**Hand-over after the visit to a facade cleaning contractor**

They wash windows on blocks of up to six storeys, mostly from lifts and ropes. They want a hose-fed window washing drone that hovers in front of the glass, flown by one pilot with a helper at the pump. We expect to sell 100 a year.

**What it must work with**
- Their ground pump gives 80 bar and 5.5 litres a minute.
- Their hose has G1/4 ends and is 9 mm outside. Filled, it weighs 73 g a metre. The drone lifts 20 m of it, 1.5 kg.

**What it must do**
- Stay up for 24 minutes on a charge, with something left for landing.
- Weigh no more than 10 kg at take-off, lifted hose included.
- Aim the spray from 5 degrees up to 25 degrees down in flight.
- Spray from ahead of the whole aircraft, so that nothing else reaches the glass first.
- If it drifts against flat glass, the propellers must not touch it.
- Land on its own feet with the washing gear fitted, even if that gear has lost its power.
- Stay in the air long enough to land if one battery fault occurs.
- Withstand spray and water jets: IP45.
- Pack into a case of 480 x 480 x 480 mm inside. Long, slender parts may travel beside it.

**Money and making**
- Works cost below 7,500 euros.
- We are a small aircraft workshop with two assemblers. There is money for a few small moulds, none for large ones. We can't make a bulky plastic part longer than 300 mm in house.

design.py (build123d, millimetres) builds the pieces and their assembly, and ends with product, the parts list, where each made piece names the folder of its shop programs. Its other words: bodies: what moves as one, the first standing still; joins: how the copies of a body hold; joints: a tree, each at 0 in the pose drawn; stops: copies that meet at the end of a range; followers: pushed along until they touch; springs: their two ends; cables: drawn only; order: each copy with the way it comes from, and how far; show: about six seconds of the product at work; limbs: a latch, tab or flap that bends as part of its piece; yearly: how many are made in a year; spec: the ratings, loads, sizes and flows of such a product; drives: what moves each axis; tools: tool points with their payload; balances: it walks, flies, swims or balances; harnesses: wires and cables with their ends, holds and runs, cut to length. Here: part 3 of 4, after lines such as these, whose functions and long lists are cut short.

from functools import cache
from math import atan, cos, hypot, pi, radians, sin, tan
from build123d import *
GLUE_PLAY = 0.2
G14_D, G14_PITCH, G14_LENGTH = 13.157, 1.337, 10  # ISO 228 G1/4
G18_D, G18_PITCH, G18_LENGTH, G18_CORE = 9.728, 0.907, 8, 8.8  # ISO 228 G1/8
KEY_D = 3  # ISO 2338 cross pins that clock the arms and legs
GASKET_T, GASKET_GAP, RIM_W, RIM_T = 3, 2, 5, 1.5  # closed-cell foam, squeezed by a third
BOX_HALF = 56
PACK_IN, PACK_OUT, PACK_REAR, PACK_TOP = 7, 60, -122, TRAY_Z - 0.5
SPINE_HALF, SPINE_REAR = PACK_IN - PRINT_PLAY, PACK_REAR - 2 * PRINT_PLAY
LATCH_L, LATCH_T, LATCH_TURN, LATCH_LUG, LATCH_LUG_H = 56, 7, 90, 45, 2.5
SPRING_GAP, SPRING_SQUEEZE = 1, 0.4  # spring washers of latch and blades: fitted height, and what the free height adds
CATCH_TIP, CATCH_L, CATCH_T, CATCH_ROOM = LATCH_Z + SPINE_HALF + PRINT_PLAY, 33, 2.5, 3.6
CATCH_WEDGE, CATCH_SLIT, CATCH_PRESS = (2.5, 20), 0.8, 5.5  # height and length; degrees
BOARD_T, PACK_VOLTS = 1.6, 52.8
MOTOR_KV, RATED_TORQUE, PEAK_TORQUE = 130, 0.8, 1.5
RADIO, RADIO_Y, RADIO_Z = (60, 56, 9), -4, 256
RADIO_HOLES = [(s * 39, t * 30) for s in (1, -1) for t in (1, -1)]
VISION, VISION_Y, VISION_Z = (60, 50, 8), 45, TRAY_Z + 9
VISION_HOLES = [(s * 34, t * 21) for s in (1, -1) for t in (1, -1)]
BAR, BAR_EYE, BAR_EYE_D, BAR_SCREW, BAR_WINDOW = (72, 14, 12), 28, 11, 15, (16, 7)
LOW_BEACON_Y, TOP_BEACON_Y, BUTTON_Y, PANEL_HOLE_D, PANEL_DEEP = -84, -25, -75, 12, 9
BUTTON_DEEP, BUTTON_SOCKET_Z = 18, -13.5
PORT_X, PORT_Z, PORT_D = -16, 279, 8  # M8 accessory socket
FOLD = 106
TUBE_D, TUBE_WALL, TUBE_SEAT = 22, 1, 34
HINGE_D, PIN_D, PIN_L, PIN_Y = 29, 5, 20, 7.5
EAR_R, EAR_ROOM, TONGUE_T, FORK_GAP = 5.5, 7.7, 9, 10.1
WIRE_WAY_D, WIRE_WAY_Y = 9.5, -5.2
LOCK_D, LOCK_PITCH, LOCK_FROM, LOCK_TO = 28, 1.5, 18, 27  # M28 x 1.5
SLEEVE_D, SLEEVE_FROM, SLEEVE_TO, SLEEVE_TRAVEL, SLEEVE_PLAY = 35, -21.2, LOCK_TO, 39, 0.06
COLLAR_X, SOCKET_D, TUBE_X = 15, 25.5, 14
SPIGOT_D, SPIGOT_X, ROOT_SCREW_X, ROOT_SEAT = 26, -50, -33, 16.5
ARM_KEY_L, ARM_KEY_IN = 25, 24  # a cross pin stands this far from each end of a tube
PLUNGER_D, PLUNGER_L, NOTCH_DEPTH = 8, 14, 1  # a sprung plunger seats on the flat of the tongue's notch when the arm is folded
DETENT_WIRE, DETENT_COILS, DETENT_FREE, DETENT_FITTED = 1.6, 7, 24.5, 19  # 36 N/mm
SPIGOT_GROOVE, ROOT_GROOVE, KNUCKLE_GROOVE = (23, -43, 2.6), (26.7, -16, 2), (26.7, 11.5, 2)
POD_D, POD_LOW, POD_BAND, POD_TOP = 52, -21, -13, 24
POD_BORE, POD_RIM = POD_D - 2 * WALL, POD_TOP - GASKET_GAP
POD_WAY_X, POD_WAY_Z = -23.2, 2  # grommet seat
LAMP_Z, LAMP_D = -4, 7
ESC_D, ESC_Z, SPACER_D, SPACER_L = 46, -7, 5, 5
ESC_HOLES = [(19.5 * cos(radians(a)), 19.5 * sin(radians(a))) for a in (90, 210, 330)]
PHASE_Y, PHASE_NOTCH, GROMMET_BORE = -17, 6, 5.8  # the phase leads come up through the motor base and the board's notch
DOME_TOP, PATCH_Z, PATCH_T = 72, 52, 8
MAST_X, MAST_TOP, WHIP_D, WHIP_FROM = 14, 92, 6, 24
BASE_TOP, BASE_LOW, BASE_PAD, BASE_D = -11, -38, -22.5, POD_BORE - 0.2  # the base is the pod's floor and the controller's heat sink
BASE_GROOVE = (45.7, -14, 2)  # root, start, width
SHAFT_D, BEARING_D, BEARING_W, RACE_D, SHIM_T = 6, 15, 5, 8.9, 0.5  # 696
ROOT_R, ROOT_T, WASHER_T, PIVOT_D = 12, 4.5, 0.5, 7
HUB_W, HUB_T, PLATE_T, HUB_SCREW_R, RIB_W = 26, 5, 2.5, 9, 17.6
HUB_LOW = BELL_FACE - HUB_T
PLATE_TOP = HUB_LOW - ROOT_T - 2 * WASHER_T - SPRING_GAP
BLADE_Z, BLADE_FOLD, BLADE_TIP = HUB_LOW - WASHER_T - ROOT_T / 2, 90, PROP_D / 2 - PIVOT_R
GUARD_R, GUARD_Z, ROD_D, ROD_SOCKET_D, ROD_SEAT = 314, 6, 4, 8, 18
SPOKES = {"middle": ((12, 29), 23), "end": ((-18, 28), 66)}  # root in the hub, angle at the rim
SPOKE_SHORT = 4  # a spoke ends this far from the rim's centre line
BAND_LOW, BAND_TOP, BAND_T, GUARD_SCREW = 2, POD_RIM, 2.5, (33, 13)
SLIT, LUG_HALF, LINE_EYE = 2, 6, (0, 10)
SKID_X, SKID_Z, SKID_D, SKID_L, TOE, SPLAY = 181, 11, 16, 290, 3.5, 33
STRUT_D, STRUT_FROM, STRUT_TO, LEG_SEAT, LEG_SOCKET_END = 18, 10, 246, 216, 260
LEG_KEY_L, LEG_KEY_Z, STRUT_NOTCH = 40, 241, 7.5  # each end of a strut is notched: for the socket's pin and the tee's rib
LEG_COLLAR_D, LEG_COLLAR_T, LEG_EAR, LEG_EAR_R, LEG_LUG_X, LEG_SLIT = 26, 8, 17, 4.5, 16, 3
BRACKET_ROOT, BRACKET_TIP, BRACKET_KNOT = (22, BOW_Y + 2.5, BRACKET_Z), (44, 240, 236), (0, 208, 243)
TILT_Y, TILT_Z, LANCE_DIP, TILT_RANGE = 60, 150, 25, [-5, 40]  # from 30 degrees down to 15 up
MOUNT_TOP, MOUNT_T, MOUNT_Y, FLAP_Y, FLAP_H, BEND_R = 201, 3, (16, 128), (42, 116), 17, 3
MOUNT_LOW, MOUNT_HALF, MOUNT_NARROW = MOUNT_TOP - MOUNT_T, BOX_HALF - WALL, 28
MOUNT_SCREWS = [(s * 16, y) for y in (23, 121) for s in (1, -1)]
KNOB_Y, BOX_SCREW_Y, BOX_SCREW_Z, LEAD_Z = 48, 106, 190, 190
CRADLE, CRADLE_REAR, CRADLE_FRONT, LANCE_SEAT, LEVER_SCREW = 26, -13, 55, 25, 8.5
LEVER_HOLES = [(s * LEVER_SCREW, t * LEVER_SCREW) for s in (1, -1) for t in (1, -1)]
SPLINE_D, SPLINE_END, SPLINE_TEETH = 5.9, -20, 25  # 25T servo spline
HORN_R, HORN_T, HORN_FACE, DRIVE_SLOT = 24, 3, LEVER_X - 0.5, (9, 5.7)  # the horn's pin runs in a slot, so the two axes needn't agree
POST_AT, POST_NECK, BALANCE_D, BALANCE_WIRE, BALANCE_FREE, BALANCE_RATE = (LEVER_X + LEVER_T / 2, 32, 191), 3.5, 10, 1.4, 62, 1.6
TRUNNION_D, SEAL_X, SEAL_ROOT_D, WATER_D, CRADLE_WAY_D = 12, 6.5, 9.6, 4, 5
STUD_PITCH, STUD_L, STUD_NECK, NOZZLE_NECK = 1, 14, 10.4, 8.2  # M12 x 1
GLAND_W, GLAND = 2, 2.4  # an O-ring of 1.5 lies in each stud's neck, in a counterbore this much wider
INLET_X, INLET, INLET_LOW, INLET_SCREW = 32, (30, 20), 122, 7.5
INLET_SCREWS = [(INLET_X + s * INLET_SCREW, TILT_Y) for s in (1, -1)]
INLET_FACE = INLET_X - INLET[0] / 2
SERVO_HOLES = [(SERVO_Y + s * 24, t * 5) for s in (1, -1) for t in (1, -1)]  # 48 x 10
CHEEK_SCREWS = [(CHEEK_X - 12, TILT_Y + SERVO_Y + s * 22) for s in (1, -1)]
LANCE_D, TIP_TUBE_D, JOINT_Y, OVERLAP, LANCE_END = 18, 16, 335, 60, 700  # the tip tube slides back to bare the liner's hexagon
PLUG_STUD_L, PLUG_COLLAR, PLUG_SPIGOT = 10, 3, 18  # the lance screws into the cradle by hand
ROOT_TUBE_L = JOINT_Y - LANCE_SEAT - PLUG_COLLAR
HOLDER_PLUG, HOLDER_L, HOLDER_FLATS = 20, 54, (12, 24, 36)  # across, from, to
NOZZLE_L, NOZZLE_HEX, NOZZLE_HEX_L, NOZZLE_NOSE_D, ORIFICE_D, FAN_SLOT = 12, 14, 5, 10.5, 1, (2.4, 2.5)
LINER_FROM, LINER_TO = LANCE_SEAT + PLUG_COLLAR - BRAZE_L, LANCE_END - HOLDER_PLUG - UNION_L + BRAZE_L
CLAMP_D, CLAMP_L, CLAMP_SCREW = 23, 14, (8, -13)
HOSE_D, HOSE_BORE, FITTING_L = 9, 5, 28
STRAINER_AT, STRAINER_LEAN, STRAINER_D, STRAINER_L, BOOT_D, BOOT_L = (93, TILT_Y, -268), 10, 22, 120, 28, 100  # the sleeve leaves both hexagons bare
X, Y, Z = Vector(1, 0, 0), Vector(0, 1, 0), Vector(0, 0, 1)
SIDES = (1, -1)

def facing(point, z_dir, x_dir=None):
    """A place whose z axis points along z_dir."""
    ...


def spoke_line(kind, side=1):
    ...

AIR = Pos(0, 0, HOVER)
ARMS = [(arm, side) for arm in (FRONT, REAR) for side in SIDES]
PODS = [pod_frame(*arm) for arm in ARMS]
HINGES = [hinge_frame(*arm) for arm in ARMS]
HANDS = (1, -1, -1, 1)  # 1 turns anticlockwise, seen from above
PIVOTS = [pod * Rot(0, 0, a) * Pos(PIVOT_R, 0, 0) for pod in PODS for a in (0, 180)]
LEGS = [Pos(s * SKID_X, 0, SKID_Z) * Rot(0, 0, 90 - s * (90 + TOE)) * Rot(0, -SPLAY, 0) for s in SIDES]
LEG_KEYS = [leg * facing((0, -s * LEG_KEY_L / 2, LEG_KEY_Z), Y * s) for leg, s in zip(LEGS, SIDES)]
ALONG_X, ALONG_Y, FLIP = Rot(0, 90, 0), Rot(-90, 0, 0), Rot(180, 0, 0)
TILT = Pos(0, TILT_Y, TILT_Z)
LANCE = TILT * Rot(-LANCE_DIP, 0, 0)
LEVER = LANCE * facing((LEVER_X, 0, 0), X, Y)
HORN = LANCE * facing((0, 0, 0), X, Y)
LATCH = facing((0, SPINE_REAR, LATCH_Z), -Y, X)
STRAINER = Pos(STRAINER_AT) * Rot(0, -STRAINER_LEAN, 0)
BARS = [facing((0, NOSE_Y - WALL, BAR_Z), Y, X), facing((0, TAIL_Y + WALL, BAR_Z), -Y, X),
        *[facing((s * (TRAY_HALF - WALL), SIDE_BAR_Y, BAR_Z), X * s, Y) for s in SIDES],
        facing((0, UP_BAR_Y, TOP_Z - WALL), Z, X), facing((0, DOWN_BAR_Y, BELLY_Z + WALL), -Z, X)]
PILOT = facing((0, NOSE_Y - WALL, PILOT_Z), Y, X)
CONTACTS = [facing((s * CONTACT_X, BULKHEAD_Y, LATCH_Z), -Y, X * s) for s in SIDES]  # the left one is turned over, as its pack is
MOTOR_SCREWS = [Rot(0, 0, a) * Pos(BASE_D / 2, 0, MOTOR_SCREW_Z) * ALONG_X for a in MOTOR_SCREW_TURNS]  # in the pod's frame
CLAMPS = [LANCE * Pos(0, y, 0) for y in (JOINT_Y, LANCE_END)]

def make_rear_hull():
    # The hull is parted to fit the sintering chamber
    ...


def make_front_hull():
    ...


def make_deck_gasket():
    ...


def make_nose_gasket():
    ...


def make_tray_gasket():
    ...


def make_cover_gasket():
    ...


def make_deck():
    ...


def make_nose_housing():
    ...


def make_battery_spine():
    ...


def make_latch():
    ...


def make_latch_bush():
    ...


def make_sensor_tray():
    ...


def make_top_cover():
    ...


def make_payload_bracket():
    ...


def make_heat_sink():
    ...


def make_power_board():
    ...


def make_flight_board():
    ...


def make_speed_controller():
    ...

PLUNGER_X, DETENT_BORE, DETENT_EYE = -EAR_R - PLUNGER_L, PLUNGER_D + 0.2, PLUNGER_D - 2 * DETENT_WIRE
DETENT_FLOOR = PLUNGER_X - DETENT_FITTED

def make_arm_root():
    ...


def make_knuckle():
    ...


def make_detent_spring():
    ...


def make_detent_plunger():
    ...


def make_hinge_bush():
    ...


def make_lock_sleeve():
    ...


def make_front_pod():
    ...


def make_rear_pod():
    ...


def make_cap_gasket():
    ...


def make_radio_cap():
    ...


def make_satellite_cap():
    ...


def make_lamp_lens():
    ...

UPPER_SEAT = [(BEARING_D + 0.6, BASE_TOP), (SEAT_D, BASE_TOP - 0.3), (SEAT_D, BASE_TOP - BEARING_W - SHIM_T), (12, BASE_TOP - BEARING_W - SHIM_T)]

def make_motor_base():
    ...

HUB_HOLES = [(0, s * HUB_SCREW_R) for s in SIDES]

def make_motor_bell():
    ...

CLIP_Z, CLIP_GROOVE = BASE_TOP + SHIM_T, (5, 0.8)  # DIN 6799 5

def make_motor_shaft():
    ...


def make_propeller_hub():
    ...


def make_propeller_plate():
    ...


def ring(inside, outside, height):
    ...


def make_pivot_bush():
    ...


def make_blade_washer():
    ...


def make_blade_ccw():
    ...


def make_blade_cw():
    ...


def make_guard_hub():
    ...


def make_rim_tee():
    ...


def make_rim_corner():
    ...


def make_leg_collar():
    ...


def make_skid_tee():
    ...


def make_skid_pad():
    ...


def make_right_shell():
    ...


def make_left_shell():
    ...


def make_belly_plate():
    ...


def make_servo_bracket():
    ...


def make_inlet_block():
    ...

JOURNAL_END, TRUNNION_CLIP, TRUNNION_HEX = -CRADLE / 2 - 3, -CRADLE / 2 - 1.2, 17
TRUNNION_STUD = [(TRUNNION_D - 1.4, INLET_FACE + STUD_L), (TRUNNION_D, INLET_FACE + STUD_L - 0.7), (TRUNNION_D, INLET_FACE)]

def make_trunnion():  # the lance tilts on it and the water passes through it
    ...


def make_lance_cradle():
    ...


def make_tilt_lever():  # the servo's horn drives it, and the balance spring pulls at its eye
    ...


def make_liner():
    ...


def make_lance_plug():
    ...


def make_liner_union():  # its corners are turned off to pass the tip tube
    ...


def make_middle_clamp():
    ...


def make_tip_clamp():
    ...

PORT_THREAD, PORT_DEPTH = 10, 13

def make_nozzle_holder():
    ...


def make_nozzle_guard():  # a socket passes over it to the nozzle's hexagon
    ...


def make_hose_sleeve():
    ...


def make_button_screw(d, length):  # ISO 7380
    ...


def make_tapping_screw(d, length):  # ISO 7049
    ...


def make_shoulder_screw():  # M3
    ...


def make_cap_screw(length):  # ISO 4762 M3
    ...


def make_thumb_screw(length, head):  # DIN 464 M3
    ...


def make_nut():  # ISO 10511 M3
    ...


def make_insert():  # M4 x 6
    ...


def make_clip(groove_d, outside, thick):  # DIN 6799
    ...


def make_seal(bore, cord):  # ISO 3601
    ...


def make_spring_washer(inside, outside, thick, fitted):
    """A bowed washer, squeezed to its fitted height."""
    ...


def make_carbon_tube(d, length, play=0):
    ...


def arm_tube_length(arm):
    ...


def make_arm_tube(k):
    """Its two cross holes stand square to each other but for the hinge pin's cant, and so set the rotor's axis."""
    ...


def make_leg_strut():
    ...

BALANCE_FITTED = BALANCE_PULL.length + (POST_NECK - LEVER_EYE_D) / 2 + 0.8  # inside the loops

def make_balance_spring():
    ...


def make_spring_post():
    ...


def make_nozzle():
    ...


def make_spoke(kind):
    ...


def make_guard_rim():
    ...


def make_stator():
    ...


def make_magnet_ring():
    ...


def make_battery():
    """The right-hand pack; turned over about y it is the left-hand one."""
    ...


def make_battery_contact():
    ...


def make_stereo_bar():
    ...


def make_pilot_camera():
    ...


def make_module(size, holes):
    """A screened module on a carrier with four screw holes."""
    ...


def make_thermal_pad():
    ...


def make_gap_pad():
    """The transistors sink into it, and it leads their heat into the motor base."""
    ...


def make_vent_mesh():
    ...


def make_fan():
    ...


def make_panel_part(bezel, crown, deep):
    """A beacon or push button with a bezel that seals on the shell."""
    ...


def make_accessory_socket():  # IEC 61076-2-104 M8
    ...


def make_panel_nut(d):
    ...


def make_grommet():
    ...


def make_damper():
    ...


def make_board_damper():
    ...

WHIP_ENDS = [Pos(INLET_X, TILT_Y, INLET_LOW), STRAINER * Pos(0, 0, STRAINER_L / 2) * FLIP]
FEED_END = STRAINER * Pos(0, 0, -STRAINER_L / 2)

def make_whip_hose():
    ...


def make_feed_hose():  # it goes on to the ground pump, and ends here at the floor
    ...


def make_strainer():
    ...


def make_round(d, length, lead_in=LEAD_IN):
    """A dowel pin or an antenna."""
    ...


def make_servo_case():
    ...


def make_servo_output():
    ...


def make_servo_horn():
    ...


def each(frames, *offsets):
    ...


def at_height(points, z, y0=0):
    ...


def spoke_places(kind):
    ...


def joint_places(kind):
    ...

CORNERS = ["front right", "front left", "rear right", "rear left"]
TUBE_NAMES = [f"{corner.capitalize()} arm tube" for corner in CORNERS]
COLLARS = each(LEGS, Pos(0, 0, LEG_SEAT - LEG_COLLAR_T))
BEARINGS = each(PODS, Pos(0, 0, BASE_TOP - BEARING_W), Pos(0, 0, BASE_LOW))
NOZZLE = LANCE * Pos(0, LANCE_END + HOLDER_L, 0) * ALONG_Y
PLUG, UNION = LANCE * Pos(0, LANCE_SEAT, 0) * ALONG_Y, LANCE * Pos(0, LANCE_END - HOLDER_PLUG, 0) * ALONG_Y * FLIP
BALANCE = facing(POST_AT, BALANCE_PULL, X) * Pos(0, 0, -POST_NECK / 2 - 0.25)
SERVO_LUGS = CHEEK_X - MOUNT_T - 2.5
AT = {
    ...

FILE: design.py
    "Damper": [Pos(s * BRACKET_TIP[0], *BRACKET_TIP[1:]) for s in SIDES],
    "Arm root": HINGES, "Knuckle": HINGES, "Lock sleeve": HINGES,
    "Root screw": each(HINGES, Pos(ROOT_SCREW_X, 0, ROOT_SEAT), Pos(ROOT_SCREW_X, 0, -ROOT_SEAT) * FLIP),
    "Grommet": [place for hinge, pod in zip(HINGES, PODS)
                for place in (hinge * facing((SPIGOT_X, WIRE_WAY_Y, 0), -X), pod * facing((POD_WAY_X, 0, POD_WAY_Z), X), pod * Pos(0, PHASE_Y, BASE_TOP))],
    "Root seal": each(HINGES, Pos(SPIGOT_GROOVE[1], 0, 0) * ALONG_X),
    "Sleeve seal": each(HINGES, *[Pos(x, 0, 0) * ALONG_X for _, x, _ in (ROOT_GROOVE, KNUCKLE_GROOVE)]),
    "Hinge pin": each(HINGES, Pos(0, PIN_Y, -PIN_L / 2)),
    "Hinge bush": each(HINGES, Pos(0, PIN_Y, TONGUE_T / 2), Pos(0, PIN_Y, -TONGUE_T / 2) * FLIP),
    "Detent plunger": each(HINGES, Pos(PLUNGER_X, PIN_Y, 0) * ALONG_X), "Detent spring": each(HINGES, Pos(DETENT_FLOOR, PIN_Y, 0) * ALONG_X),
    **{name: [hinge * Pos(TUBE_X, 0, 0) * ALONG_X] for name, hinge in zip(TUBE_NAMES, HINGES)},
    "Arm pin": [place * Pos(0, 0, -ARM_KEY_L / 2) for (arm, _), hinge, pod in zip(ARMS, HINGES, PODS)
                for place in (hinge * Pos(TUBE_X + ARM_KEY_IN, 0, 0), pod * Pos(TUBE_SEAT - arm["socket"] - ARM_KEY_IN, 0, 0) * ALONG_Y)],
    "Front pod": PODS[:2], "Rear pod": PODS[2:], "Radio cap": PODS[:2], "Satellite cap": PODS[2:],
    "Cap gasket": each(PODS, Pos(0, 0, (POD_RIM + POD_TOP - GASKET_T) / 2)), "Gap pad": PODS,
    "Radio antenna": each(PODS[:2], Pos(MAST_X, 0, WHIP_FROM)),
    "Satellite antenna": each(PODS[2:], Pos(0, 0, PATCH_Z)),
    "Lamp lens": each(PODS, Pos(POD_D / 2, 0, LAMP_Z) * ALONG_X),
    "Speed controller": each(PODS, Pos(0, 0, ESC_Z)),
    "Controller spacer": each(PODS, *at_height(ESC_HOLES, ESC_Z - SPACER_L)),
    "Controller screw": each(PODS, *at_height(ESC_HOLES, ESC_Z + BOARD_T)),
    "Motor base": PODS, "Stator": PODS, "Magnet ring": PODS, "Motor bell": PODS, "Motor shaft": PODS,
    "Motor screw": each(PODS, *MOTOR_SCREWS),
    "Base seal": each(PODS, Pos(0, 0, BASE_GROOVE[1] + BASE_GROOVE[2] / 2)),
    "Bearing outer ring": BEARINGS, "Bearing inner ring": BEARINGS,
    "Preload washer": each(PODS, Pos(0, 0, UPPER_SEAT[-1][1])),
    "Shaft shim": each(PODS, Pos(0, 0, BASE_TOP)),
    "Shaft clip": each(PODS, Pos(0, 0, CLIP_Z)),
    "Propeller hub": PODS,
    "Propeller plate": each(PODS, Pos(0, 0, PLATE_TOP - PLATE_T)),
    "Hub screw": each(PODS, *each(at_height(HUB_HOLES, PLATE_TOP - PLATE_T), FLIP)),
    "Pivot screw": each(PIVOTS, Pos(0, 0, PLATE_TOP - PLATE_T) * FLIP),
    "Pivot bush": each(PIVOTS, Pos(0, 0, HUB_LOW) * FLIP),
    "Blade washer": each(PIVOTS, Pos(0, 0, HUB_LOW - WASHER_T), Pos(0, 0, PLATE_TOP + SPRING_GAP)),
    "Blade spring": each(PIVOTS, Pos(0, 0, PLATE_TOP + SPRING_GAP) * FLIP),
    "Blade CCW": [pivot * Pos(0, 0, BLADE_Z) for k, pivot in enumerate(PIVOTS) if HANDS[k // 2] > 0],
    "Blade CW": [pivot * Pos(0, 0, BLADE_Z) for k, pivot in enumerate(PIVOTS) if HANDS[k // 2] < 0],
    "Guard hub": PODS,
    "Guard screw": each(PODS, facing((GUARD_SCREW[0], LUG_HALF, GUARD_SCREW[1]), Y)),
    "Guard nut": each(PODS, facing((GUARD_SCREW[0], 1.5 - LUG_HALF, GUARD_SCREW[1]), -Y, Z)),
    "Middle spoke": spoke_places("middle"), "End spoke": spoke_places("end"),
    "Rim tee": joint_places("middle"), "Rim corner": joint_places("end"),
    "Guard rim": each(PODS, Pos(0, 0, GUARD_Z)),
    "Leg collar": COLLARS,
    "Collar screw": each(COLLARS, *[Pos(0, s * LEG_EAR, 0) * FLIP for s in SIDES]),
    "Leg clamp screw": each(COLLARS, facing((LEG_LUG_X, LUG_HALF + 1, LEG_COLLAR_T / 2), Y)),
    "Leg strut": each(LEGS, Pos(0, 0, STRUT_FROM)),
    "Leg pin": LEG_KEYS,
    "Skid tee": LEGS,
    "Skid tube": each(LEGS, Pos(0, -SKID_L / 2, 0) * ALONG_Y),
    "Skid pad": each(LEGS, *[facing(Y * (s * SKID_L / 2), Y * s) for s in SIDES]),
    "Mount screw": each(at_height(MOUNT_SCREWS, MOUNT_LOW), FLIP),
    "Inlet block": [TILT * Pos(INLET_X, 0, 0)],
    "Inlet screw": at_height(INLET_SCREWS, MOUNT_TOP),
    "Cheek screw": at_height(CHEEK_SCREWS, MOUNT_TOP),
    "Trunnion": [TILT * ALONG_X],
    "Swivel seal": [TILT * Pos(s * SEAL_X, 0, 0) * ALONG_X for s in SIDES],

    "Stud seal": [TILT * Pos(INLET_FACE + GLAND_W / 2, 0, 0) * ALONG_X, PLUG * Pos(0, 0, -GLAND_W / 2)],
    "Nozzle seal": each([NOZZLE, UNION], Pos(0, 0, -GLAND_W / 2)),
    "Trunnion clip": [TILT * Pos(TRUNNION_CLIP + 0.1, 0, 0) * ALONG_X],
    "Lance cradle": [LANCE], "Tilt lever": [LEVER],
    "Lever screw": each([LEVER], *each(at_height(LEVER_HOLES, 0), FLIP)),
    "Servo case": [TILT], "Servo output": [HORN], "Servo horn": [HORN],
    "Horn screw": [HORN * Pos(0, 0, HORN_FACE - 1)], "Drive pin": [HORN * Pos(HORN_R, 0, HORN_FACE)],
    "Spring post": [Pos(*POST_AT[:2], MOUNT_LOW) * FLIP], "Balance spring": [BALANCE],
    "Servo screw": [TILT * facing((SERVO_LUGS, y, z), -X) for y, z in SERVO_HOLES],
    "Shell knob": [facing((s * BOX_HALF, KNOB_Y, BOX_SCREW_Z), X * s) for s in SIDES],
    "Shell screw": [facing((s * BOX_HALF, BOX_SCREW_Y, BOX_SCREW_Z), X * s) for s in SIDES],
    "Liner": [LANCE * Pos(0, LINER_FROM, 0) * ALONG_Y], "Lance plug": [PLUG], "Liner union": [UNION],
    "Lance root tube": [PLUG * Pos(0, 0, PLUG_COLLAR)],
    "Lance tip tube": [LANCE * Pos(0, JOINT_Y - OVERLAP, 0) * ALONG_Y],
    "Middle clamp": CLAMPS[:1], "Tip clamp": CLAMPS[1:],
    "Clamp screw": each(CLAMPS, facing((LUG_HALF, *CLAMP_SCREW), X)),
    "Clamp nut": each(CLAMPS, facing((1.5 - LUG_HALF, *CLAMP_SCREW), -X, Y)),
    "Nozzle holder": [CLAMPS[1] * ALONG_Y], "Nozzle": [NOZZLE], "Nozzle guard": [NOZZLE],
    "Strainer": [STRAINER],
    "Hose sleeve": [STRAINER * Pos(0, 0, -BOOT_L / 2)],
}


def placed(name, piece):
    return [AIR * place * piece for place in AT[name]]


O_RINGS = {"Swivel seal": (9.5, 1.5), "Stud seal": (10, 1.5), "Nozzle seal": (8, 1.5), "Root seal": (22, 2), "Sleeve seal": (26, 1.5),
           "Base seal": (45, 1.5)}
TAPPING = {"Nose screw": (2.9, 13), "Bracket screw": (2.9, 13), "Collar screw": (2.9, 16),
           **dict.fromkeys(["Lap screw", "Deck screw", "Spine screw", "Tray screw", "Cover screw", "Contact screw", "Power board screw",
                            "Radio screw", "Vision screw"], (2.9, 9.5))}
# Machine screws that go into metal take medium thread locker
BUTTON_HEAD = {"Camera screw": (2.5, 6), "Latch screw": (4, 16), "Root screw": (4, 10), "Controller screw": (2.5, 12), "Hub screw": (3, 20),
               "Pivot screw": (4, 14), "Guard screw": (3, 16), "Leg clamp screw": (3, 14), "Mount screw": (4, 8), "Inlet screw": (4, 10),
               "Cheek screw": (3, 6), "Lever screw": (3, 10), "Horn screw": (3, 6), "Servo screw": (3, 6), "Shell screw": (3, 5)}

if __name__ == "__main__":
    assembly = Compound(children=[
        *placed("Rear hull", make_rear_hull()),  # Rear hull
        *placed("Front hull", make_front_hull()),  # Front hull
        *placed("Nose housing", make_nose_housing()),  # Nose housing
        *placed("Battery spine", make_battery_spine()),  # Battery spine
        *placed("Sensor tray", make_sensor_tray()),  # Sensor tray
        *placed("Top cover", make_top_cover()),  # Top cover
        *placed("Payload bracket", make_payload_bracket()),  # Payload bracket
        *placed("Deck", make_deck()),  # Deck
        *placed("Deck gasket", make_deck_gasket()),  # Deck gasket
        *placed("Nose gasket", make_nose_gasket()),  # Nose gasket
        *placed("Tray gasket", make_tray_gasket()),  # Tray gasket
        *placed("Cover gasket", make_cover_gasket()),  # Cover gasket
        *placed("Cap gasket", make_cap_gasket()),  # Cap gasket
        *placed("Latch", make_latch()),  # Latch
        *placed("Latch bush", make_latch_bush()),  # Latch bush
        *placed("Power board", make_power_board()),  # Power board
        *placed("Flight board", make_flight_board()),  # Flight board
        *placed("Heat sink", make_heat_sink()),  # Heat sink
        *placed("Arm root", make_arm_root()),  # Arm root
        *placed("Knuckle", make_knuckle()),  # Knuckle
        *placed("Lock sleeve", make_lock_sleeve()),  # Lock sleeve
        *placed("Hinge bush", make_hinge_bush()),  # Hinge bush
        *placed("Detent spring", make_detent_spring()),  # Detent spring
        *placed("Detent plunger", make_detent_plunger()),  # Detent plunger
        *placed("Front pod", make_front_pod()),  # Front pod
        *placed("Rear pod", make_rear_pod()),  # Rear pod
        *placed("Radio cap", make_radio_cap()),  # Radio cap
        *placed("Satellite cap", make_satellite_cap()),  # Satellite cap
        *placed("Lamp lens", make_lamp_lens()),  # Lamp lens
        *placed("Speed controller", make_speed_controller()),  # Speed controller
        *placed("Motor base", make_motor_base()),  # Motor base
        *placed("Motor bell", make_motor_bell()),  # Motor bell
        *placed("Motor shaft", make_motor_shaft()),  # Motor shaft
        *placed("Propeller hub", make_propeller_hub()),  # Propeller hub
        *placed("Propeller plate", make_propeller_plate()),  # Propeller plate
        *placed("Pivot bush", make_pivot_bush()),  # Pivot bush
        *placed("Blade washer", make_blade_washer()),  # Blade washer
        *placed("Blade CCW", make_blade_ccw()),  # Blade CCW
        *placed("Blade CW", make_blade_cw()),  # Blade CW
        *placed("Guard hub", make_guard_hub()),  # Guard hub
        *placed("Rim tee", make_rim_tee()),  # Rim tee
        *placed("Rim corner", make_rim_corner()),  # Rim corner
        *placed("Leg collar", make_leg_collar()),  # Leg collar
        *placed("Skid tee", make_skid_tee()),  # Skid tee
        *placed("Skid pad", make_skid_pad()),  # Skid pad
        *placed("Right shell", make_right_shell()),  # Right shell
        *placed("Left shell", make_left_shell()),  # Left shell
        *placed("Belly plate", make_belly_plate()),  # Belly plate
        *placed("Servo bracket", make_servo_bracket()),  # Servo bracket
        *placed("Inlet block", make_inlet_block()),  # Inlet block
        *placed("Trunnion", make_trunnion()),  # Trunnion
        *placed("Lance cradle", make_lance_cradle()),  # Lance cradle
        *placed("Tilt lever", make_tilt_lever()),  # Tilt lever
        *placed("Lance plug", make_lance_plug()),  # Lance plug
        *placed("Liner union", make_liner_union()),  # Liner union
        *placed("Liner", make_liner()),  # Liner
        *placed("Middle clamp", make_middle_clamp()),  # Middle clamp
        *placed("Tip clamp", make_tip_clamp()),  # Tip clamp
        *placed("Nozzle holder", make_nozzle_holder()),  # Nozzle holder
        *placed("Nozzle guard", make_nozzle_guard()),  # Nozzle guard
        *placed("Hose sleeve", make_hose_sleeve()),  # Hose sleeve
        *placed("Battery", make_battery()),  # Battery
        *placed("Battery contact", make_battery_contact()),  # Battery contact
        *placed("Stereo bar", make_stereo_bar()),  # Stereo bar
        *placed("Pilot camera", make_pilot_camera()),  # Pilot camera
        *placed("Thermal pad", make_thermal_pad()),  # Thermal pad
        *placed("Fan", make_fan()),  # Fan
        *placed("Gap pad", make_gap_pad()),  # Gap pad
        *placed("Vent mesh", make_vent_mesh()),  # Vent mesh
        *placed("Accessory socket", make_accessory_socket()),  # Accessory socket
        *placed("Damper", make_damper()),  # Damper
        *placed("Board damper", make_board_damper()),  # Board damper
        *placed("Grommet", make_grommet()),  # Grommet
        *placed("Stator", make_stator()),  # Stator
        *placed("Magnet ring", make_magnet_ring()),  # Magnet ring
        *placed("Guard rim", make_guard_rim()),  # Guard rim
        *placed("Servo case", make_servo_case()),  # Servo case
        *placed("Servo output", make_servo_output()),  # Servo output
        *placed("Servo horn", make_servo_horn()),  # Servo horn
        *placed("Balance spring", make_balance_spring()),  # Balance spring
        *placed("Spring post", make_spring_post()),  # Spring post
        *placed("Nozzle", make_nozzle()),  # Nozzle
        *placed("Whip hose", make_whip_hose()),  # Whip hose
        *placed("Feed hose", make_feed_hose()),  # Feed hose
        *placed("Strainer", make_strainer()),  # Strainer
        *placed("Insert", make_insert()),  # Insert
        *placed("Radio module", make_module(RADIO, RADIO_HOLES)),  # Radio module
        *placed("Vision module", make_module(VISION, VISION_HOLES)),  # Vision module
        *placed("Beacon", make_panel_part(19, 4, PANEL_DEEP)),  # Beacon
        *placed("Power button", make_panel_part(17, 2.2, BUTTON_DEEP)),  # Power button
        *placed("Front right arm tube", make_arm_tube(0)),  # Front right arm tube
        *placed("Front left arm tube", make_arm_tube(1)),  # Front left arm tube
        *placed("Rear right arm tube", make_arm_tube(2)),  # Rear right arm tube
        *placed("Rear left arm tube", make_arm_tube(3)),  # Rear left arm tube
        *placed("Leg strut", make_leg_strut()),  # Leg strut
        *placed("Skid tube", make_carbon_tube(SKID_D, SKID_L)),  # Skid tube
        *placed("Lance root tube", make_carbon_tube(LANCE_D, ROOT_TUBE_L, 0.1)),  # Lance root tube
        *placed("Lance tip tube", make_carbon_tube(TIP_TUBE_D, LANCE_END - JOINT_Y + OVERLAP)),  # Lance tip tube
        *placed("Middle spoke", make_spoke("middle")),  # Middle spoke
        *placed("End spoke", make_spoke("end")),  # End spoke
        *placed("Radio antenna", make_round(WHIP_D, MAST_TOP - 3 - WHIP_FROM)),  # Radio antenna
        *placed("Satellite antenna", make_round(42 - GLUE_PLAY, PATCH_T)),  # Satellite antenna
        *placed("Hinge pin", make_round(PIN_D, PIN_L)),  # Hinge pin
        *placed("Arm pin", make_round(KEY_D, ARM_KEY_L, 0.3)),  # Arm pin
        *placed("Leg pin", make_round(KEY_D, LEG_KEY_L, 0.3)),  # Leg pin
        *placed("Controller spacer", ring(2.7, SPACER_D, SPACER_L)),  # Controller spacer
        *placed("Bearing outer ring", ring(RACE_D + 0.4, BEARING_D, BEARING_W)),  # Bearing outer ring
        *placed("Bearing inner ring", ring(SHAFT_D, RACE_D, BEARING_W)),  # Bearing inner ring
        *placed("Preload washer", make_spring_washer(11.5, 14.8, 0.3, SHIM_T)),  # Preload washer
        *placed("Shaft shim", ring(SHAFT_D + 0.1, 8.5, SHIM_T)),  # Shaft shim
        *placed("Latch spring", make_spring_washer(6.4, 12, 0.25, SPRING_GAP)),  # Latch spring
        *placed("Blade spring", make_spring_washer(7.2, 16, 0.3, SPRING_GAP)),  # Blade spring
        *placed("Socket nut", make_panel_nut(PORT_D)),  # Socket nut
        *placed("Panel nut", make_panel_nut(PANEL_HOLE_D)),  # Panel nut
        *placed("Shaft clip", make_clip(5, 11, 0.7)),  # Shaft clip
        *placed("Trunnion clip", make_clip(8, 16, 1)),  # Trunnion clip
        *placed("Swivel seal", make_seal(*O_RINGS["Swivel seal"])),  # Swivel seal
        *placed("Stud seal", make_seal(*O_RINGS["Stud seal"])),  # Stud seal
        *placed("Nozzle seal", make_seal(*O_RINGS["Nozzle seal"])),  # Nozzle seal
        *placed("Root seal", make_seal(*O_RINGS["Root seal"])),  # Root seal
        *placed("Sleeve seal", make_seal(*O_RINGS["Sleeve seal"])),  # Sleeve seal
        *placed("Base seal", make_seal(*O_RINGS["Base seal"])),  # Base seal
        *placed("Guard nut", make_nut()),  # Guard nut
        *placed("Clamp nut", make_nut()),  # Clamp nut
        *placed("Shell knob", make_thumb_screw(5, 20)),  # Shell knob
        *placed("Clamp screw", make_thumb_screw(16, 12)),  # Clamp screw
        *placed("Lap screw", make_tapping_screw(*TAPPING["Lap screw"])),  # Lap screw
        *placed("Deck screw", make_tapping_screw(*TAPPING["Deck screw"])),  # Deck screw
        *placed("Spine screw", make_tapping_screw(*TAPPING["Spine screw"])),  # Spine screw
        *placed("Tray screw", make_tapping_screw(*TAPPING["Tray screw"])),  # Tray screw
        *placed("Cover screw", make_tapping_screw(*TAPPING["Cover screw"])),  # Cover screw
        *placed("Contact screw", make_tapping_screw(*TAPPING["Contact screw"])),  # Contact screw
        *placed("Power board screw", make_tapping_screw(*TAPPING["Power board screw"])),  # Power board screw
        *placed("Radio screw", make_tapping_screw(*TAPPING["Radio screw"])),  # Radio screw
        *placed("Vision screw", make_tapping_screw(*TAPPING["Vision screw"])),  # Vision screw
        *placed("Bracket screw", make_tapping_screw(*TAPPING["Bracket screw"])),  # Bracket screw
        *placed("Nose screw", make_tapping_screw(*TAPPING["Nose screw"])),  # Nose screw
        *placed("Collar screw", make_tapping_screw(*TAPPING["Collar screw"])),  # Collar screw
        *placed("Motor screw", make_shoulder_screw()),  # Motor screw
        *placed("Drive pin", make_cap_screw(4)),  # Drive pin
        *placed("Camera screw", make_button_screw(*BUTTON_HEAD["Camera screw"])),  # Camera screw
        *placed("Latch screw", make_button_screw(*BUTTON_HEAD["Latch screw"])),  # Latch screw
        *placed("Root screw", make_button_screw(*BUTTON_HEAD["Root screw"])),  # Root screw
        *placed("Controller screw", make_button_screw(*BUTTON_HEAD["Controller screw"])),  # Controller screw
        *placed("Hub screw", make_button_screw(*BUTTON_HEAD["Hub screw"])),  # Hub screw
        *placed("Pivot screw", make_button_screw(*BUTTON_HEAD["Pivot screw"])),  # Pivot screw
        *placed("Guard screw", make_button_screw(*BUTTON_HEAD["Guard screw"])),  # Guard screw
        *placed("Leg clamp screw", make_button_screw(*BUTTON_HEAD["Leg clamp screw"])),  # Leg clamp screw
        *placed("Mount screw", make_button_screw(*BUTTON_HEAD["Mount screw"])),  # Mount screw
        *placed("Inlet screw", make_button_screw(*BUTTON_HEAD["Inlet screw"])),  # Inlet screw
        *placed("Cheek screw", make_button_screw(*BUTTON_HEAD["Cheek screw"])),  # Cheek screw
        *placed("Lever screw", make_button_screw(*BUTTON_HEAD["Lever screw"])),  # Lever screw
        *placed("Horn screw", make_button_screw(*BUTTON_HEAD["Horn screw"])),  # Horn screw
        *placed("Servo screw", make_button_screw(*BUTTON_HEAD["Servo screw"])),  # Servo screw
        *placed("Shell screw", make_button_screw(*BUTTON_HEAD["Shell screw"])),  # Shell screw
    ])


# ---------------------------------------------------------------- product

def spot(frame, *point):
    return [round(v, 3) for v in (AIR * frame * Pos(*point)).position]


def aloft(*point):
    return spot(Location(), *point)


def way(frame, *vector):
    return [round(v, 6) for v in (frame * Pos(*vector)).position - frame.position]


def every(*names):
    return [f"{name}-{k + 1}" for name in names for k in range(len(AT[name]))]


def share(k, *names, of=4):
    """The copies of these pieces that belong to arm (or leg, or clamp) k."""
    return [copy for name in names for copy in every(name)[k * len(AT[name]) // of:(k + 1) * len(AT[name]) // of]]


def one(k, name, of=4):
    return share(k, name, of=of)[0]


TUBES, POD_COPIES = every(*TUBE_NAMES), every("Front pod", "Rear pod")
CAPS, ANTENNAS = every("Radio cap", "Satellite cap"), every("Radio antenna", "Satellite antenna")
BLADES = [share(k // 2, "Blade CCW" if hand > 0 else "Blade CW", of=2) for k, hand in enumerate(HANDS)]

GREY, BLACK, ANODISED = "#3d3f43 plastic", "#1e1f21 plastic", "#1e1f21 anodised"
MADE = [
    ("PA12", "#3d3f43 paint", ["Rear hull", "Front hull", "Nose housing", "Sensor tray", "Top cover", "Satellite cap"]),
    ("PA12", "#1e1f21 paint", ["Battery spine", "Payload bracket", "Latch", "Front pod", "Rear pod", "Radio cap", "Guard hub", "Rim tee", "Rim corner",
                     "Skid tee", "Right shell", "Left shell", "Middle clamp", "Tip clamp"]),
    ("PA12", "#86262c paint", ["Nozzle guard"]),
    ("PA6-GF30", BLACK, ["Blade CCW", "Blade CW"]),
    ("aluminium 6061-T6", ANODISED, ["Arm root", "Knuckle", "Lock sleeve", "Motor base", "Propeller hub", "Propeller plate", "Leg collar",
                                     "Inlet block", "Lance cradle", "Tilt lever"]),
    ("aluminium 6061-T6", "#85827f anodised", ["Nozzle holder"]),
    ("aluminium 7075-T6", ANODISED, ["Motor bell"]),
    ("aluminium 5052-H32", ANODISED, ["Deck", "Belly plate", "Servo bracket"]),
    ("aluminium 6063-T6", ANODISED, ["Heat sink"]),
    ("stainless steel 303", "stainless steel", ["Latch bush", "Pivot bush", "Trunnion"]),
    ("stainless steel 304", "stainless steel", ["Liner", "Lance plug", "Liner union"]),
    ("spring steel", "zinc steel", ["Detent spring"]),
    ("stainless steel 420", "stainless steel", ["Motor shaft"]),
    ("acetal (POM)", "white plastic", ["Hinge bush", "Detent plunger", "Blade washer"]),
    ("acrylic", "clear", ["Lamp lens"]),
    ("rubber EPDM", "black rubber", ["Skid pad", "Hose sleeve"]),
    ("foam", "black rubber", ["Deck gasket", "Nose gasket", "Tray gasket", "Cover gasket", "Cap gasket"]),
    ("FR4", "green plastic", ["Power board", "Flight board", "Speed controller"]),
]


def thread(male, d, pitch, start, end, frame=Location()):
    return {"male": male, "d": d, "pitch": pitch, "from": list((frame * Pos(start)).position), "to": list((frame * Pos(end)).position)}


def unit(name, grams, finish=BLACK, **more):
    return {"bought": name, "grams": grams, "finish": finish, **more}


def carbon(d, length, wall=TUBE_WALL, form=None, ends=""):
    stock = f"roll-wrapped carbon fibre tube {d} x {wall}" if 2 * wall < d else f"pultruded carbon fibre rod {d}"
    return unit(f"{form or stock}, {length:.0f} long{ends}", round(pi * (d - wall) * wall * length * 1.55e-3, 1), material="carbon fibre")


def hose_threads(fittings):
    return [thread(True, G14_D, G14_PITCH, (0, 0, 0), (0, 0, G14_LENGTH), fitting) for fitting in fittings]


G18_STUD = [thread(True, G18_D, G18_PITCH, Z * -GLAND_W, Z * -G18_LENGTH)]
THREADS = {
    "Knuckle": [thread(True, LOCK_D, LOCK_PITCH, X * LOCK_FROM, X * LOCK_TO)],
    "Lock sleeve": [thread(False, LOCK_D, LOCK_PITCH, X * LOCK_FROM, X * LOCK_TO)],
    "Inlet block": [thread(False, TRUNNION_D, STUD_PITCH, X * (GLAND_W - INLET[0] / 2), X * (STUD_L + 2 - INLET[0] / 2))],
    "Trunnion": [thread(True, TRUNNION_D, STUD_PITCH, Z * (INLET_FACE + GLAND_W), Z * TRUNNION_STUD[0][1])],
    "Lance cradle": [thread(False, TRUNNION_D, STUD_PITCH, Y * (LANCE_SEAT - GLAND_W), Y * (LANCE_SEAT - PLUG_STUD_L - 2))],
    "Lance plug": [thread(True, TRUNNION_D, STUD_PITCH, Z * -GLAND_W, Z * -PLUG_STUD_L)],
    "Liner union": G18_STUD,
    "Nozzle holder": [thread(False, G18_D, G18_PITCH, Z * (face + s * GLAND_W), Z * (face + s * PORT_THREAD))
                      for face, s in ((-HOLDER_PLUG, 1), (HOLDER_L, -1))],
}
MOTOR_KIT = f"frameless brushless outrunner motor 6009, 24N28P, {MOTOR_KV} rpm/V, {PACK_VOLTS} V, {RATED_TORQUE} N m rated, {PEAK_TORQUE} N m peak"
TILT_SERVO = "waterproof brushless servo 40 x 20, 25T spline, 24 V, 1.8 N m rated, 3.5 N m peak"
HOSE = f"aramid-braided polyurethane pressure hose {HOSE_D} x {HOSE_BORE}, 210 bar, 53 g/m"
CAMERA_THREADS = [thread(False, 2.5, 0.45, (s * BAR_SCREW, 0, 0), (s * BAR_SCREW, 0, -6)) for s in SIDES]
PANEL_THREADS = [thread(True, PANEL_HOLE_D, 0.75, Z * 0, Z * -PANEL_DEEP)]
BOUGHT = {
    **{name: {"bought": f"TAPPING {d}x{length}", "finish": "black stainless steel"} for name, (d, length) in TAPPING.items()},
    **{name: {"bought": f"ISO7380 M{d}x{length}", "finish": "black stainless steel"} for name, (d, length) in BUTTON_HEAD.items()},
    **{name: {"bought": standard, "finish": "stainless steel"} for name, standard in {
        "Guard nut": "ISO10511 M3", "Clamp nut": "ISO10511 M3", "Hinge pin": f"ISO2338 {PIN_D}x{PIN_L}", "Arm pin": f"ISO2338 {KEY_D}x{ARM_KEY_L}",
        "Leg pin": f"ISO2338 {KEY_D}x{LEG_KEY_L}", "Drive pin": "ISO4762 M3x4",
        "Shaft clip": "DIN6799 5", "Trunnion clip": "DIN6799 8", "Bearing outer ring": "BEARING 696 2RS", "Bearing inner ring": "BEARING 696 2RS"}.items()},
    "Insert": {"bought": "INSERT M4x6"},
    **{name: {"bought": f"ORING {bore}x{cord}", "material": "rubber EPDM"} for name, (bore, cord) in O_RINGS.items()},
    **{name: unit(f"stainless wave spring washer {size}, free height {fitted + SPRING_SQUEEZE}, {newtons} N at {fitted}", 0.2, "stainless steel",
                  flexible=True)
       for name, size, fitted, newtons in (("Preload washer", "11.5 x 14.8 x 0.3", SHIM_T, 8), ("Latch spring", "6.4 x 12 x 0.25", SPRING_GAP, 15),
                                           ("Blade spring", "7.2 x 16 x 0.3", SPRING_GAP, 18))},
    "Balance spring": unit(f"stainless extension spring {BALANCE_D} x {BALANCE_WIRE} with loops, free length {BALANCE_FREE}, {BALANCE_RATE} N/mm",
                           12, "stainless steel", flexible=True),
    "Spring post": unit("grooved anchor post M4 for extension springs", 2, "stainless steel", threads=[thread(True, 4, 0.7, Z * 0, Z * -5)]),
    "Motor screw": unit("low-head socket shoulder screw M3, shoulder 4 x 3", 1, "black stainless steel", threads=[thread(True, 3, 0.5, Z * 0, Z * -4.5)]),
    "Controller spacer": unit(f"aluminium spacer 2.7 x {SPACER_D} x {SPACER_L}", 0.2, "aluminium"),
    "Nozzle": unit(f"hardened stainless flat-fan nozzle 15 degrees, G1/8, orifice {ORIFICE_D}", 12, "stainless steel", material="stainless steel 420",
                   threads=G18_STUD),
    "Gap pad": unit("die-cut adhesive soft thermal gap pad 35 x 5.5 x 4, 6 W/m K", 2.4, "grey rubber", material="silicone"),
    "Vent mesh": unit("self-adhesive water-repellent vent mesh 50 x 18", 0.2),
    "Shaft shim": unit("shim washer 6 x 8.5 x 0.5", 0.1, "stainless steel"),
    "Shell knob": unit("knurled thumb screw M3x5 with locking patch, red head 20", 3, "#a8323c plastic", threads=[thread(True, 3, 0.5, Z * 0, Z * -5)]),
    "Clamp screw": unit("knurled thumb screw DIN 464 M3x16", 4, "black stainless steel", threads=[thread(True, 3, 0.5, Z * 0, Z * -16)]),
    "Battery": unit("hard-cased lithium polymer flight battery 12S 52.8 V 7250 mAh 335 Wh with protection board, fuse, thermistor and heater",
                    1650, GREY),
    "Battery contact": unit("blade battery connector 60 V 50 A with two data pins, floating, with panel gasket", 9),
    "Radio module": unit("video radio and dual RTK satellite receiver module 12 V 5 W", 55, "aluminium"),
    "Vision module": unit("potted vision processor module 12 V 8 W", 48, "aluminium"),
    "Thermal pad": unit("adhesive thermal pad 40 x 40 x 0.5", 2, "grey rubber", material="silicone"),
    "Fan": unit("fan 25 x 25 x 7, 12 V 0.8 W, IP55", 5),
    "Stereo bar": unit("sealed stereo camera module with infrared ranger and face gasket, 56 mm base", 16, "#0b0c10 plastic",
                       threads=CAMERA_THREADS),
    "Pilot camera": unit("sealed wide-angle camera module 1080p with face gasket", 18, "#0b0c10 plastic", threads=CAMERA_THREADS),
    "Beacon": unit("sealed LED strobe beacon 12 V 1 W, 12 mm panel mount", 4, "clear", threads=PANEL_THREADS),
    "Power button": unit("sealed latching push button 12 mm with M5 socket, normally open, gold contacts, 60 V 0.1 A", 6, threads=PANEL_THREADS),
    "Panel nut": unit("panel nut M12 x 0.75", 1.5, "nickel", threads=[thread(False, PANEL_HOLE_D, 0.75, Z * 0, Z * 2.5)]),
    "Accessory socket": unit("sealed M8 panel socket, 3 pins, 60 V 4 A", 6, "nickel", threads=[thread(True, PORT_D, 0.5, Z * 0, Z * -10)]),
    "Socket nut": unit("panel nut M8 x 0.5", 1, "nickel", threads=[thread(False, PORT_D, 0.5, Z * 0, Z * 2.5)]),
    "Grommet": unit(f"push-in cable grommet {WIRE_WAY_D} x {GROMMET_BORE}", 0.4, "black rubber", material="silicone"),
    "Damper": unit("gimbal damper ball 14", 1.5, "black rubber", material="silicone"),
    "Board damper": unit("snap-in flight controller damper ball 8, 0.1 N/mm", 0.3, "black rubber", material="silicone"),
    "Radio antenna": unit("dual-band dipole antenna 2.4 and 5.8 GHz, 6 x 65", 3),
    "Satellite antenna": unit("GNSS patch antenna 42 x 8", 22, "beige plastic"),
    "Stator": unit(MOTOR_KIT, 112, "copper"), "Magnet ring": unit(MOTOR_KIT, 54, "blackened steel"),
    "Servo case": unit(TILT_SERVO, 62),
    "Servo output": unit(TILT_SERVO, 4, "stainless steel", threads=[thread(False, 3, 0.5, Z * SPLINE_END, Z * (SPLINE_END - 6))]),
    "Servo horn": unit(f"aluminium servo horn 25T, M3 at {HORN_R}", 3, ANODISED,
                       threads=[thread(False, 3, 0.5, (HORN_R, 0, HORN_FACE), (HORN_R, 0, HORN_FACE - HORN_T))]),
    **{name: carbon(TUBE_D, arm_tube_length(arm), ends=f", cross-drilled for the {corner}") for name, corner, (arm, _) in zip(TUBE_NAMES, CORNERS, ARMS)},
    "Leg strut": carbon(STRUT_D, STRUT_TO - STRUT_FROM, ends=", ends notched"), "Skid tube": carbon(SKID_D, SKID_L),
    "Lance root tube": carbon(LANCE_D, ROOT_TUBE_L), "Lance tip tube": carbon(TIP_TUBE_D, LANCE_END - JOINT_Y + OVERLAP),
    **{f"{kind.title()} spoke": carbon(ROD_D, (spoke_line(kind)[1] - spoke_line(kind)[0]).length - SPOKE_SHORT, ROD_D / 2) for kind in SPOKES},
    "Guard rim": carbon(ROD_D, 2 * GUARD_R * radians(SPOKES["end"][1]), ROD_D / 2, f"carbon fibre rod {ROD_D}, cured to a radius of {GUARD_R}"),
    "Whip hose": unit(f"{HOSE}, crimped G1/4 swivel ends with ISO 1179-2 seals", 66, "black rubber", material="TPU", threads=hose_threads(WHIP_ENDS)),
    "Feed hose": unit(f"{HOSE}, from the ground pump, crimped G1/4 end with ISO 1179-2 seal", 32, "black rubber", material="TPU",
                      threads=hose_threads([FEED_END])),
    "Strainer": unit("in-line swivel with strainer G1/4 250 bar, aluminium body, 19 across flats", 100, ANODISED, material="aluminium 6061-T6",
                     threads=[thread(False, G14_D, G14_PITCH, Z * (s * STRAINER_L / 2), Z * (s * (STRAINER_L / 2 - 12))) for s in SIDES]),
}
pieces = {name: {"folder": name.lower().replace(" ", "_"), "material": material, "finish": finish, **({"threads": THREADS[name]} if name in THREADS else {})}
          for material, finish, names in MADE for name in names} | BOUGHT

bodies = {"frame": ["Rear hull-1"], "latch": ["Latch-1"], "right battery": ["Battery-1"], "left battery": ["Battery-2"],
          "lance": every("Lance cradle", "Tilt lever", "Lever screw", "Servo output", "Servo horn", "Horn screw", "Drive pin", "Liner", "Lance plug",
                         "Liner union", "Lance root tube", "Lance tip tube", "Middle clamp", "Tip clamp", "Clamp screw", "Clamp nut",
                         "Nozzle holder", "Nozzle", "Nozzle seal", "Nozzle guard") + ["Stud seal-2"]}
limbs = [{"name": "latch catch", "of": "Battery spine-1", "axis": [1, 0, 0], "range": [0, CATCH_PRESS],
          "at": aloft(0, SPINE_REAR + CATCH_T / 2, CATCH_TIP + CATCH_L - 1),
          "box": [[-PACK_IN, SPINE_REAR - 3, CATCH_TIP - CATCH_SLIT / 2], [PACK_IN, SPINE_REAR + CATCH_T + 1, CATCH_TIP + CATCH_L - 1]]}]
springs = [{"copy": "Balance spring-1", "from": ["frame", spot(BALANCE, 0, 0, 0)], "to": ["lance", spot(BALANCE, 0, 0, BALANCE_FITTED)]}]
followers = []
joints = [
    {"name": "lance tilt", "type": "hinge", "on": "frame", "moves": "lance", "at": spot(TILT, 0, 0, 0), "axis": [1, 0, 0], "range": TILT_RANGE},
    {"name": "latch", "type": "hinge", "on": "frame", "moves": "latch", "at": spot(LATCH, 0, 0, 0), "axis": [0, -1, 0], "range": [0, LATCH_TURN],
     "after": {"latch catch": CATCH_PRESS}, "holds_by": ["Latch spring-1", "Latch-1"]},
    *[{"name": f"{side} battery", "type": "slide", "on": "frame", "moves": f"{side} battery", "at": spot(contact, 0, 0, 0), "axis": [0, -1, 0],
       "range": [0, 190], "comes_out": True, "after": {"latch catch": CATCH_PRESS, "latch": LATCH_TURN}}
      for side, contact in zip(("right", "left"), CONTACTS)],
]
# The lance dips below the skids; a servo lifts it for landing, and its balance spring does so without power
drives = [{"joint": "lance tilt", "by": ["Servo case-1", "Servo output-1"], "rated": 1.8, "peak": 3.5, "speed": 120}]
stops = []
joins = [
    ["Front hull-1", "Rear hull-1", "glue"],
    # The inserts are melted in
    *[[insert, host, "press"] for insert, host in zip(every("Insert"), ["Rear hull-1"] * 2 + ["Front hull-1"] * 2 + ["Battery spine-1"])],
    *[[pad, host, "glue"] for pad, host in zip(2 * every("Thermal pad"), every("Vision module", "Radio module", "Heat sink"))],
    *[[copy, "Sensor tray-1", "glue"] for copy in every("Fan", "Vent mesh")],
    ["Liner-1", "Lance plug-1", "braze"], ["Liner-1", "Liner union-1", "braze"],
    *[[damper, host, "snap"] for damper in every("Board damper") for host in ("Nose housing-1", "Flight board-1")],
    *[[pin, "Rear hull-1", "glue"] for pin in every("Leg pin")],
    *[[damper, "Payload bracket-1", "snap"] for damper in every("Damper")],
    ["Lance root tube-1", "Lance plug-1", "glue"], ["Middle clamp-1", "Lance root tube-1", "glue"], ["Middle clamp-1", "Lance tip tube-1", "clamp"],
    ["Tip clamp-1", "Lance tip tube-1", "glue"], ["Tip clamp-1", "Nozzle holder-1", "clamp"], ["Nozzle guard-1", "Nozzle-1", "glue"],
    ["Hose sleeve-1", "Strainer-1", "press"],
]
SLEEVE_TURNS, GUARD_LIFT = 360 * SLEEVE_TRAVEL / LOCK_PITCH, 260
BLADE_PARK = (80, 100)  # right, left: the folded blades lie 10 degrees off their arms, clear of the legs and antennas

for k, (corner, pod, hinge) in enumerate(zip(CORNERS, PODS, HINGES)):
    arm, sleeve, rotor, guard, detent = [f"{corner} {part}" for part in ("arm", "sleeve", "rotor", "guard", "detent")]
    blades = [f"{corner} blade {n}" for n in (1, 2)]
    up = way(pod, Z)
    bodies |= {
        arm: [TUBES[k], POD_COPIES[k], CAPS[k], ANTENNAS[k], *share(k, "Grommet")[1:], share(k, "Sleeve seal")[1],
              *share(k, "Knuckle", "Hinge bush", "Arm pin", "Lamp lens", "Speed controller", "Controller spacer", "Controller screw", "Motor base",
                     "Base seal", "Stator", "Motor screw", "Bearing outer ring", "Preload washer", "Cap gasket", "Gap pad")],
        sleeve: share(k, "Lock sleeve"), detent: share(k, "Detent plunger"),
        rotor: share(k, "Motor bell", "Magnet ring", "Motor shaft", "Bearing inner ring", "Shaft shim", "Shaft clip", "Propeller hub",
                     "Propeller plate", "Hub screw", "Pivot screw", "Pivot bush", "Blade washer", "Blade spring"),
        guard: share(k, "Guard hub", "Guard screw", "Guard nut", "Middle spoke", "End spoke", "Rim tee", "Rim corner", "Guard rim"),
        **{name: [copy] for name, copy in zip(blades, BLADES[k])}}
    # To fold an arm: take off the guards on its side, swing the blades together and unscrew the sleeve; the rear arm goes first
    stowed = {f"{name} {part}": value for name in CORNERS[k % 2::2]
              for part, value in (("guard", GUARD_LIFT), ("rotor", BLADE_PARK[k % 2]), ("blade 1", BLADE_FOLD), ("blade 2", -BLADE_FOLD), ("sleeve", SLEEVE_TURNS))}
    stowed |= {f"{name} arm": FOLD for name in CORNERS[k + 2::2]}
    joints += [
        {"name": arm, "type": "hinge", "on": "frame", "moves": arm, "at": spot(hinge, 0, PIN_Y, 0), "axis": way(hinge, Z), "range": [0, FOLD],
         "after": stowed, "holds_by": [one(k, "Lock sleeve"), one(k, "Arm root")]},
        # The sleeve leaves its thread after six turns and slides the rest, captive on the arm
        {"name": sleeve, "type": "screw", "on": arm, "moves": sleeve, "at": spot(hinge, 0, 0, 0), "axis": way(hinge, X), "pitch": LOCK_PITCH,
         "range": [0, SLEEVE_TURNS], "comes_out": True},
        {"name": detent, "type": "slide", "on": "frame", "moves": detent, "at": spot(hinge, PLUNGER_X, PIN_Y, 0), "axis": way(hinge, X),
         "range": [0, NOTCH_DEPTH]},
        {"name": rotor, "type": "hinge", "on": arm, "moves": rotor, "at": spot(pod, 0, 0, BASE_LOW), "axis": up},
        # The guard's screw is slackened and its line untied before it lifts
        {"name": guard, "type": "slide", "on": arm, "moves": guard, "at": spot(pod, 0, 0, GUARD_Z), "axis": up, "range": [0, GUARD_LIFT],
         "comes_out": True, "holds_by": [one(k, "Guard hub"), POD_COPIES[k]]},
        *[{"name": name, "type": "hinge", "on": rotor, "moves": name, "at": spot(PIVOTS[2 * k + n], 0, 0, BLADE_Z), "axis": up,
           "range": [-BLADE_FOLD, BLADE_FOLD], "holds_by": [share(k, "Blade washer")[2 * n + 1], BLADES[k][n]]} for n, name in enumerate(blades)]]
    drives += [{"joint": rotor, "by": share(k, "Stator", "Magnet ring"), "rated": RATED_TORQUE, "peak": PEAK_TORQUE, "speed": 4800 * 6}]
    followers += [{"joint": detent, "between": share(k, "Detent plunger", "Knuckle"), "toward": 1}]
    springs += [{"copy": one(k, "Detent spring"), "from": ["frame", spot(hinge, DETENT_FLOOR, PIN_Y, 0)],
                 "to": [detent, spot(hinge, DETENT_FLOOR + DETENT_FITTED, PIN_Y, 0)]}]
    stops += [{"joint": arm, "at": angle, "between": share(k, "Knuckle", "Arm root")} for angle in (0, FOLD)]
    joins += [
        [TUBES[k], one(k, "Knuckle"), "glue"], [TUBES[k], POD_COPIES[k], "glue"], [CAPS[k], POD_COPIES[k], "snap"], [ANTENNAS[k], CAPS[k], "glue"],
        [one(k, "Lamp lens"), POD_COPIES[k], "glue"], [*share(k, "Gap pad", "Motor base"), "glue"],
        *[[pin, host, "glue"] for pin, host in zip(share(k, "Arm pin"), (one(k, "Knuckle"), POD_COPIES[k]))],
        *[[grommet, host, "press"] for grommet, host in zip(share(k, "Grommet"), (one(k, "Arm root"), POD_COPIES[k], one(k, "Motor base")))],
        *[[*share(k, a, b), how] for a, b, how in (("Hinge pin", "Arm root", "press"), ("Stator", "Motor base", "glue"),
                                                   ("Magnet ring", "Motor bell", "glue"), ("Motor shaft", "Motor bell", "press"))],
        # The inner rings are a push fit, held between the bell and the clip
        *[[copy, one(k, host), how] for name, host, how in (
            ("Hinge bush", "Knuckle", "press"), ("Bearing outer ring", "Motor base", "glue"), ("Bearing inner ring", "Motor shaft", "press"),
            ("Middle spoke", "Guard hub", "glue"), ("End spoke", "Guard hub", "glue"), ("Rim tee", "Guard rim", "glue"),
            ("Rim corner", "Guard rim", "glue")) for copy in share(k, name)],
        *[[spoke, joint, "glue"] for spoke, joint in zip(share(k, "Middle spoke", "End spoke"), share(k, "Rim tee", "Rim corner"))]]
for k in range(2):
    joins += [[*share(k, "Leg collar", "Leg strut", of=2), "clamp"], [*share(k, "Leg strut", "Skid tee", of=2), "glue"],
              [*share(k, "Skid tube", "Skid tee", of=2), "glue"], *[[pad, one(k, "Skid tube", 2), "press"] for pad in share(k, "Skid pad", of=2)]]


def put(copies, direction=None, travel=20, frame=Location(), **more):
    step = {"put": [copies] if isinstance(copies, str) else copies, **more}
    return step if direction is None else {**step, "from": way(frame, direction), "travel": travel}


def axial(copies, sense=1, travel=20):
    """Steps for copies that come along their own axes; those that come the same way share a step."""
    steps = {}
    for copy in copies:
        name, _, number = copy.rpartition("-")
        step = put([], Z * sense, travel, AT[name][int(number) - 1])
        steps.setdefault((name, *(round(v, 3) + 0 for v in step["from"])), step)["put"].append(copy)
    return list(steps.values())


def group(name, *steps):
    return {"group": name, "steps": list(steps)}


def arm_groups(k):
    pod, hinge, corner = PODS[k], HINGES[k], CORNERS[k]
    upper, lower = zip(share(k, "Bearing outer ring"), share(k, "Bearing inner ring"))
    root_grommet, pod_grommet, base_grommet = share(k, "Grommet")
    return [
        # Each bell is balanced with its magnet ring and shaft to G6.3, by putty inside the ring, which isn't drawn
        # With the shaft's head on the anvil, a sleeve presses the lower bearing on by its inner ring; the outer ring later slides into the base
        group(f"{corner} bell", put(share(k, "Motor bell")), put(share(k, "Magnet ring"), Z, 20, pod), put(share(k, "Motor shaft"), -Z, 50, pod),
              put(list(lower), Z, 35, pod)),
        # Motor and controller are built, plugged together and tried on the bench, and go into the pod as one
        group(f"{corner} motor", put(share(k, "Motor base")), put(share(k, "Preload washer"), Z, 15, pod), put(list(upper), Z, 15, pod),
              put(share(k, "Stator"), -Z, 20, pod), put(f"@{corner} bell", -Z, 40, pod),
              put(share(k, "Shaft shim"), Z, 10, pod), put(share(k, "Shaft clip"), -X, 35, pod),
              *axial([base_grommet, *share(k, "Base seal", "Gap pad", "Controller spacer", "Speed controller", "Controller screw")])),
        group(f"{corner} root", put(share(k, "Arm root")), put(share(k, "Root seal"), -X, 15, hinge), put(share(k, "Sleeve seal")[0], X, 30, hinge),
              put(share(k, "Detent spring"), X, 45, hinge), put(share(k, "Detent plunger"), X, 25, hinge)),
        group(f"{corner} arm", put(TUBES[k]), put(share(k, "Knuckle"), -X, 45, pod), *axial(share(k, "Arm pin")[:1], travel=30),
              *axial(share(k, "Hinge bush")), put(share(k, "Sleeve seal")[1], -X, 25, hinge), put(f"@{corner} root", -X, 25, hinge),
              put(share(k, "Hinge pin"), Z, 35, hinge), put(share(k, "Lock sleeve"), X, 290, pod),
              put(POD_COPIES[k], X, 45, pod), *axial(share(k, "Arm pin")[1:], travel=30), *axial(share(k, "Lamp lens")),
              put(root_grommet, -X, 10, hinge), put(pod_grommet, path=[way(pod, X * 8), way(pod, Z * 35)]),
              put(f"@{corner} motor", -Z, 50, pod), *axial(share(k, "Motor screw")))]


def arm_steps(k):
    return [put(f"@{CORNERS[k]} arm", X, 40, HINGES[k]), *axial(share(k, "Root screw"), travel=14)]


def cap_steps(k):
    return [group(f"{CORNERS[k]} cap", put(CAPS[k]), put(ANTENNAS[k], -Z, 85, PODS[k]), put(share(k, "Cap gasket"), -Z, 20, PODS[k])),
            put(f"@{CORNERS[k]} cap", Z, 25, PODS[k])]


def propeller_steps(k):
    pod, washers, name = PODS[k], share(k, "Blade washer"), f"{CORNERS[k]} propeller"
    layers = [share(k, "Pivot bush"), washers[::2], BLADES[k], washers[1::2],
              *[share(k, part) for part in ("Blade spring", "Propeller plate", "Pivot screw")]]
    # Blades are paired by mass to 0.1 g, and each propeller is balanced on a mandrel through its centring bore
    return [group(name, put(share(k, "Propeller hub")), *[put(layer, -Z, 25, pod) for layer in layers]),
            put(f"@{name}", -Z, 20, pod), *axial(share(k, "Hub screw"))]


def guard_steps(k):
    pod, name = PODS[k], f"{CORNERS[k]} guard"
    outward = [(tip - root).normalized() for root, tip in (spoke_line(kind, s) for kind in SPOKES for s in SIDES)]
    return [group(name, put(share(k, "Guard hub")), *axial(share(k, "Middle spoke", "End spoke"), travel=30),
                  *[put(joint, out, 30, pod) for joint, out in zip(share(k, "Rim tee", "Rim corner"), outward)],
                  put(share(k, "Guard rim"), X, 40, pod)),
            put(f"@{name}", Z, 110, pod), *axial(share(k, "Guard nut", "Guard screw"))]


def leg_steps(k):
    leg = LEGS[k]
    return [group(f"leg {k + 1}", put(one(k, "Skid tee", 2)), put(one(k, "Skid tube", 2), Y, 180, leg), put(one(k, "Leg strut", 2), Z, 40, leg),
                  *axial(share(k, "Skid pad", of=2))),
            *axial(share(k, "Leg pin", of=2), travel=45),
            put(one(k, "Leg collar", 2), -Z, 20, leg), *axial(share(k, "Collar screw", of=2)), put(f"@leg {k + 1}", -Z, 50, leg),
            *axial(share(k, "Leg clamp screw", of=2))]


def camera_steps(copy, n, lift, ahead=0):
    """A camera is let into its shell, pushed into its ports and screwed from outside."""
    place = [*BARS, PILOT][n]
    return [put(copy, path=[way(place, Z * (-14 if place is PILOT else -6)), [0, ahead, lift]]), *axial(share(n, "Camera screw", of=7), travel=10)]


order = [
    group("liner", put("Liner-1"), put("Lance plug-1", -Y, 30, LANCE), put("Liner union-1", Y, 20, LANCE)),
    *[step for k in range(4) for step in arm_groups(k)],
    put("Rear hull-1"), put("Front hull-1", Y, 30), *axial(every("Lap screw")), *axial(every("Insert")[:4]),
    *camera_steps("Stereo bar-6", 5, 100, 50), *axial(["Beacon-2", "Panel nut-2", "Accessory socket-1", "Socket nut-1"]),
    *[step for k in range(4) for step in arm_steps(k)],
    *axial(every("Power board", "Power board screw", "Radio module", "Radio screw") + ["Thermal pad-2", "Heat sink-2"], travel=80),
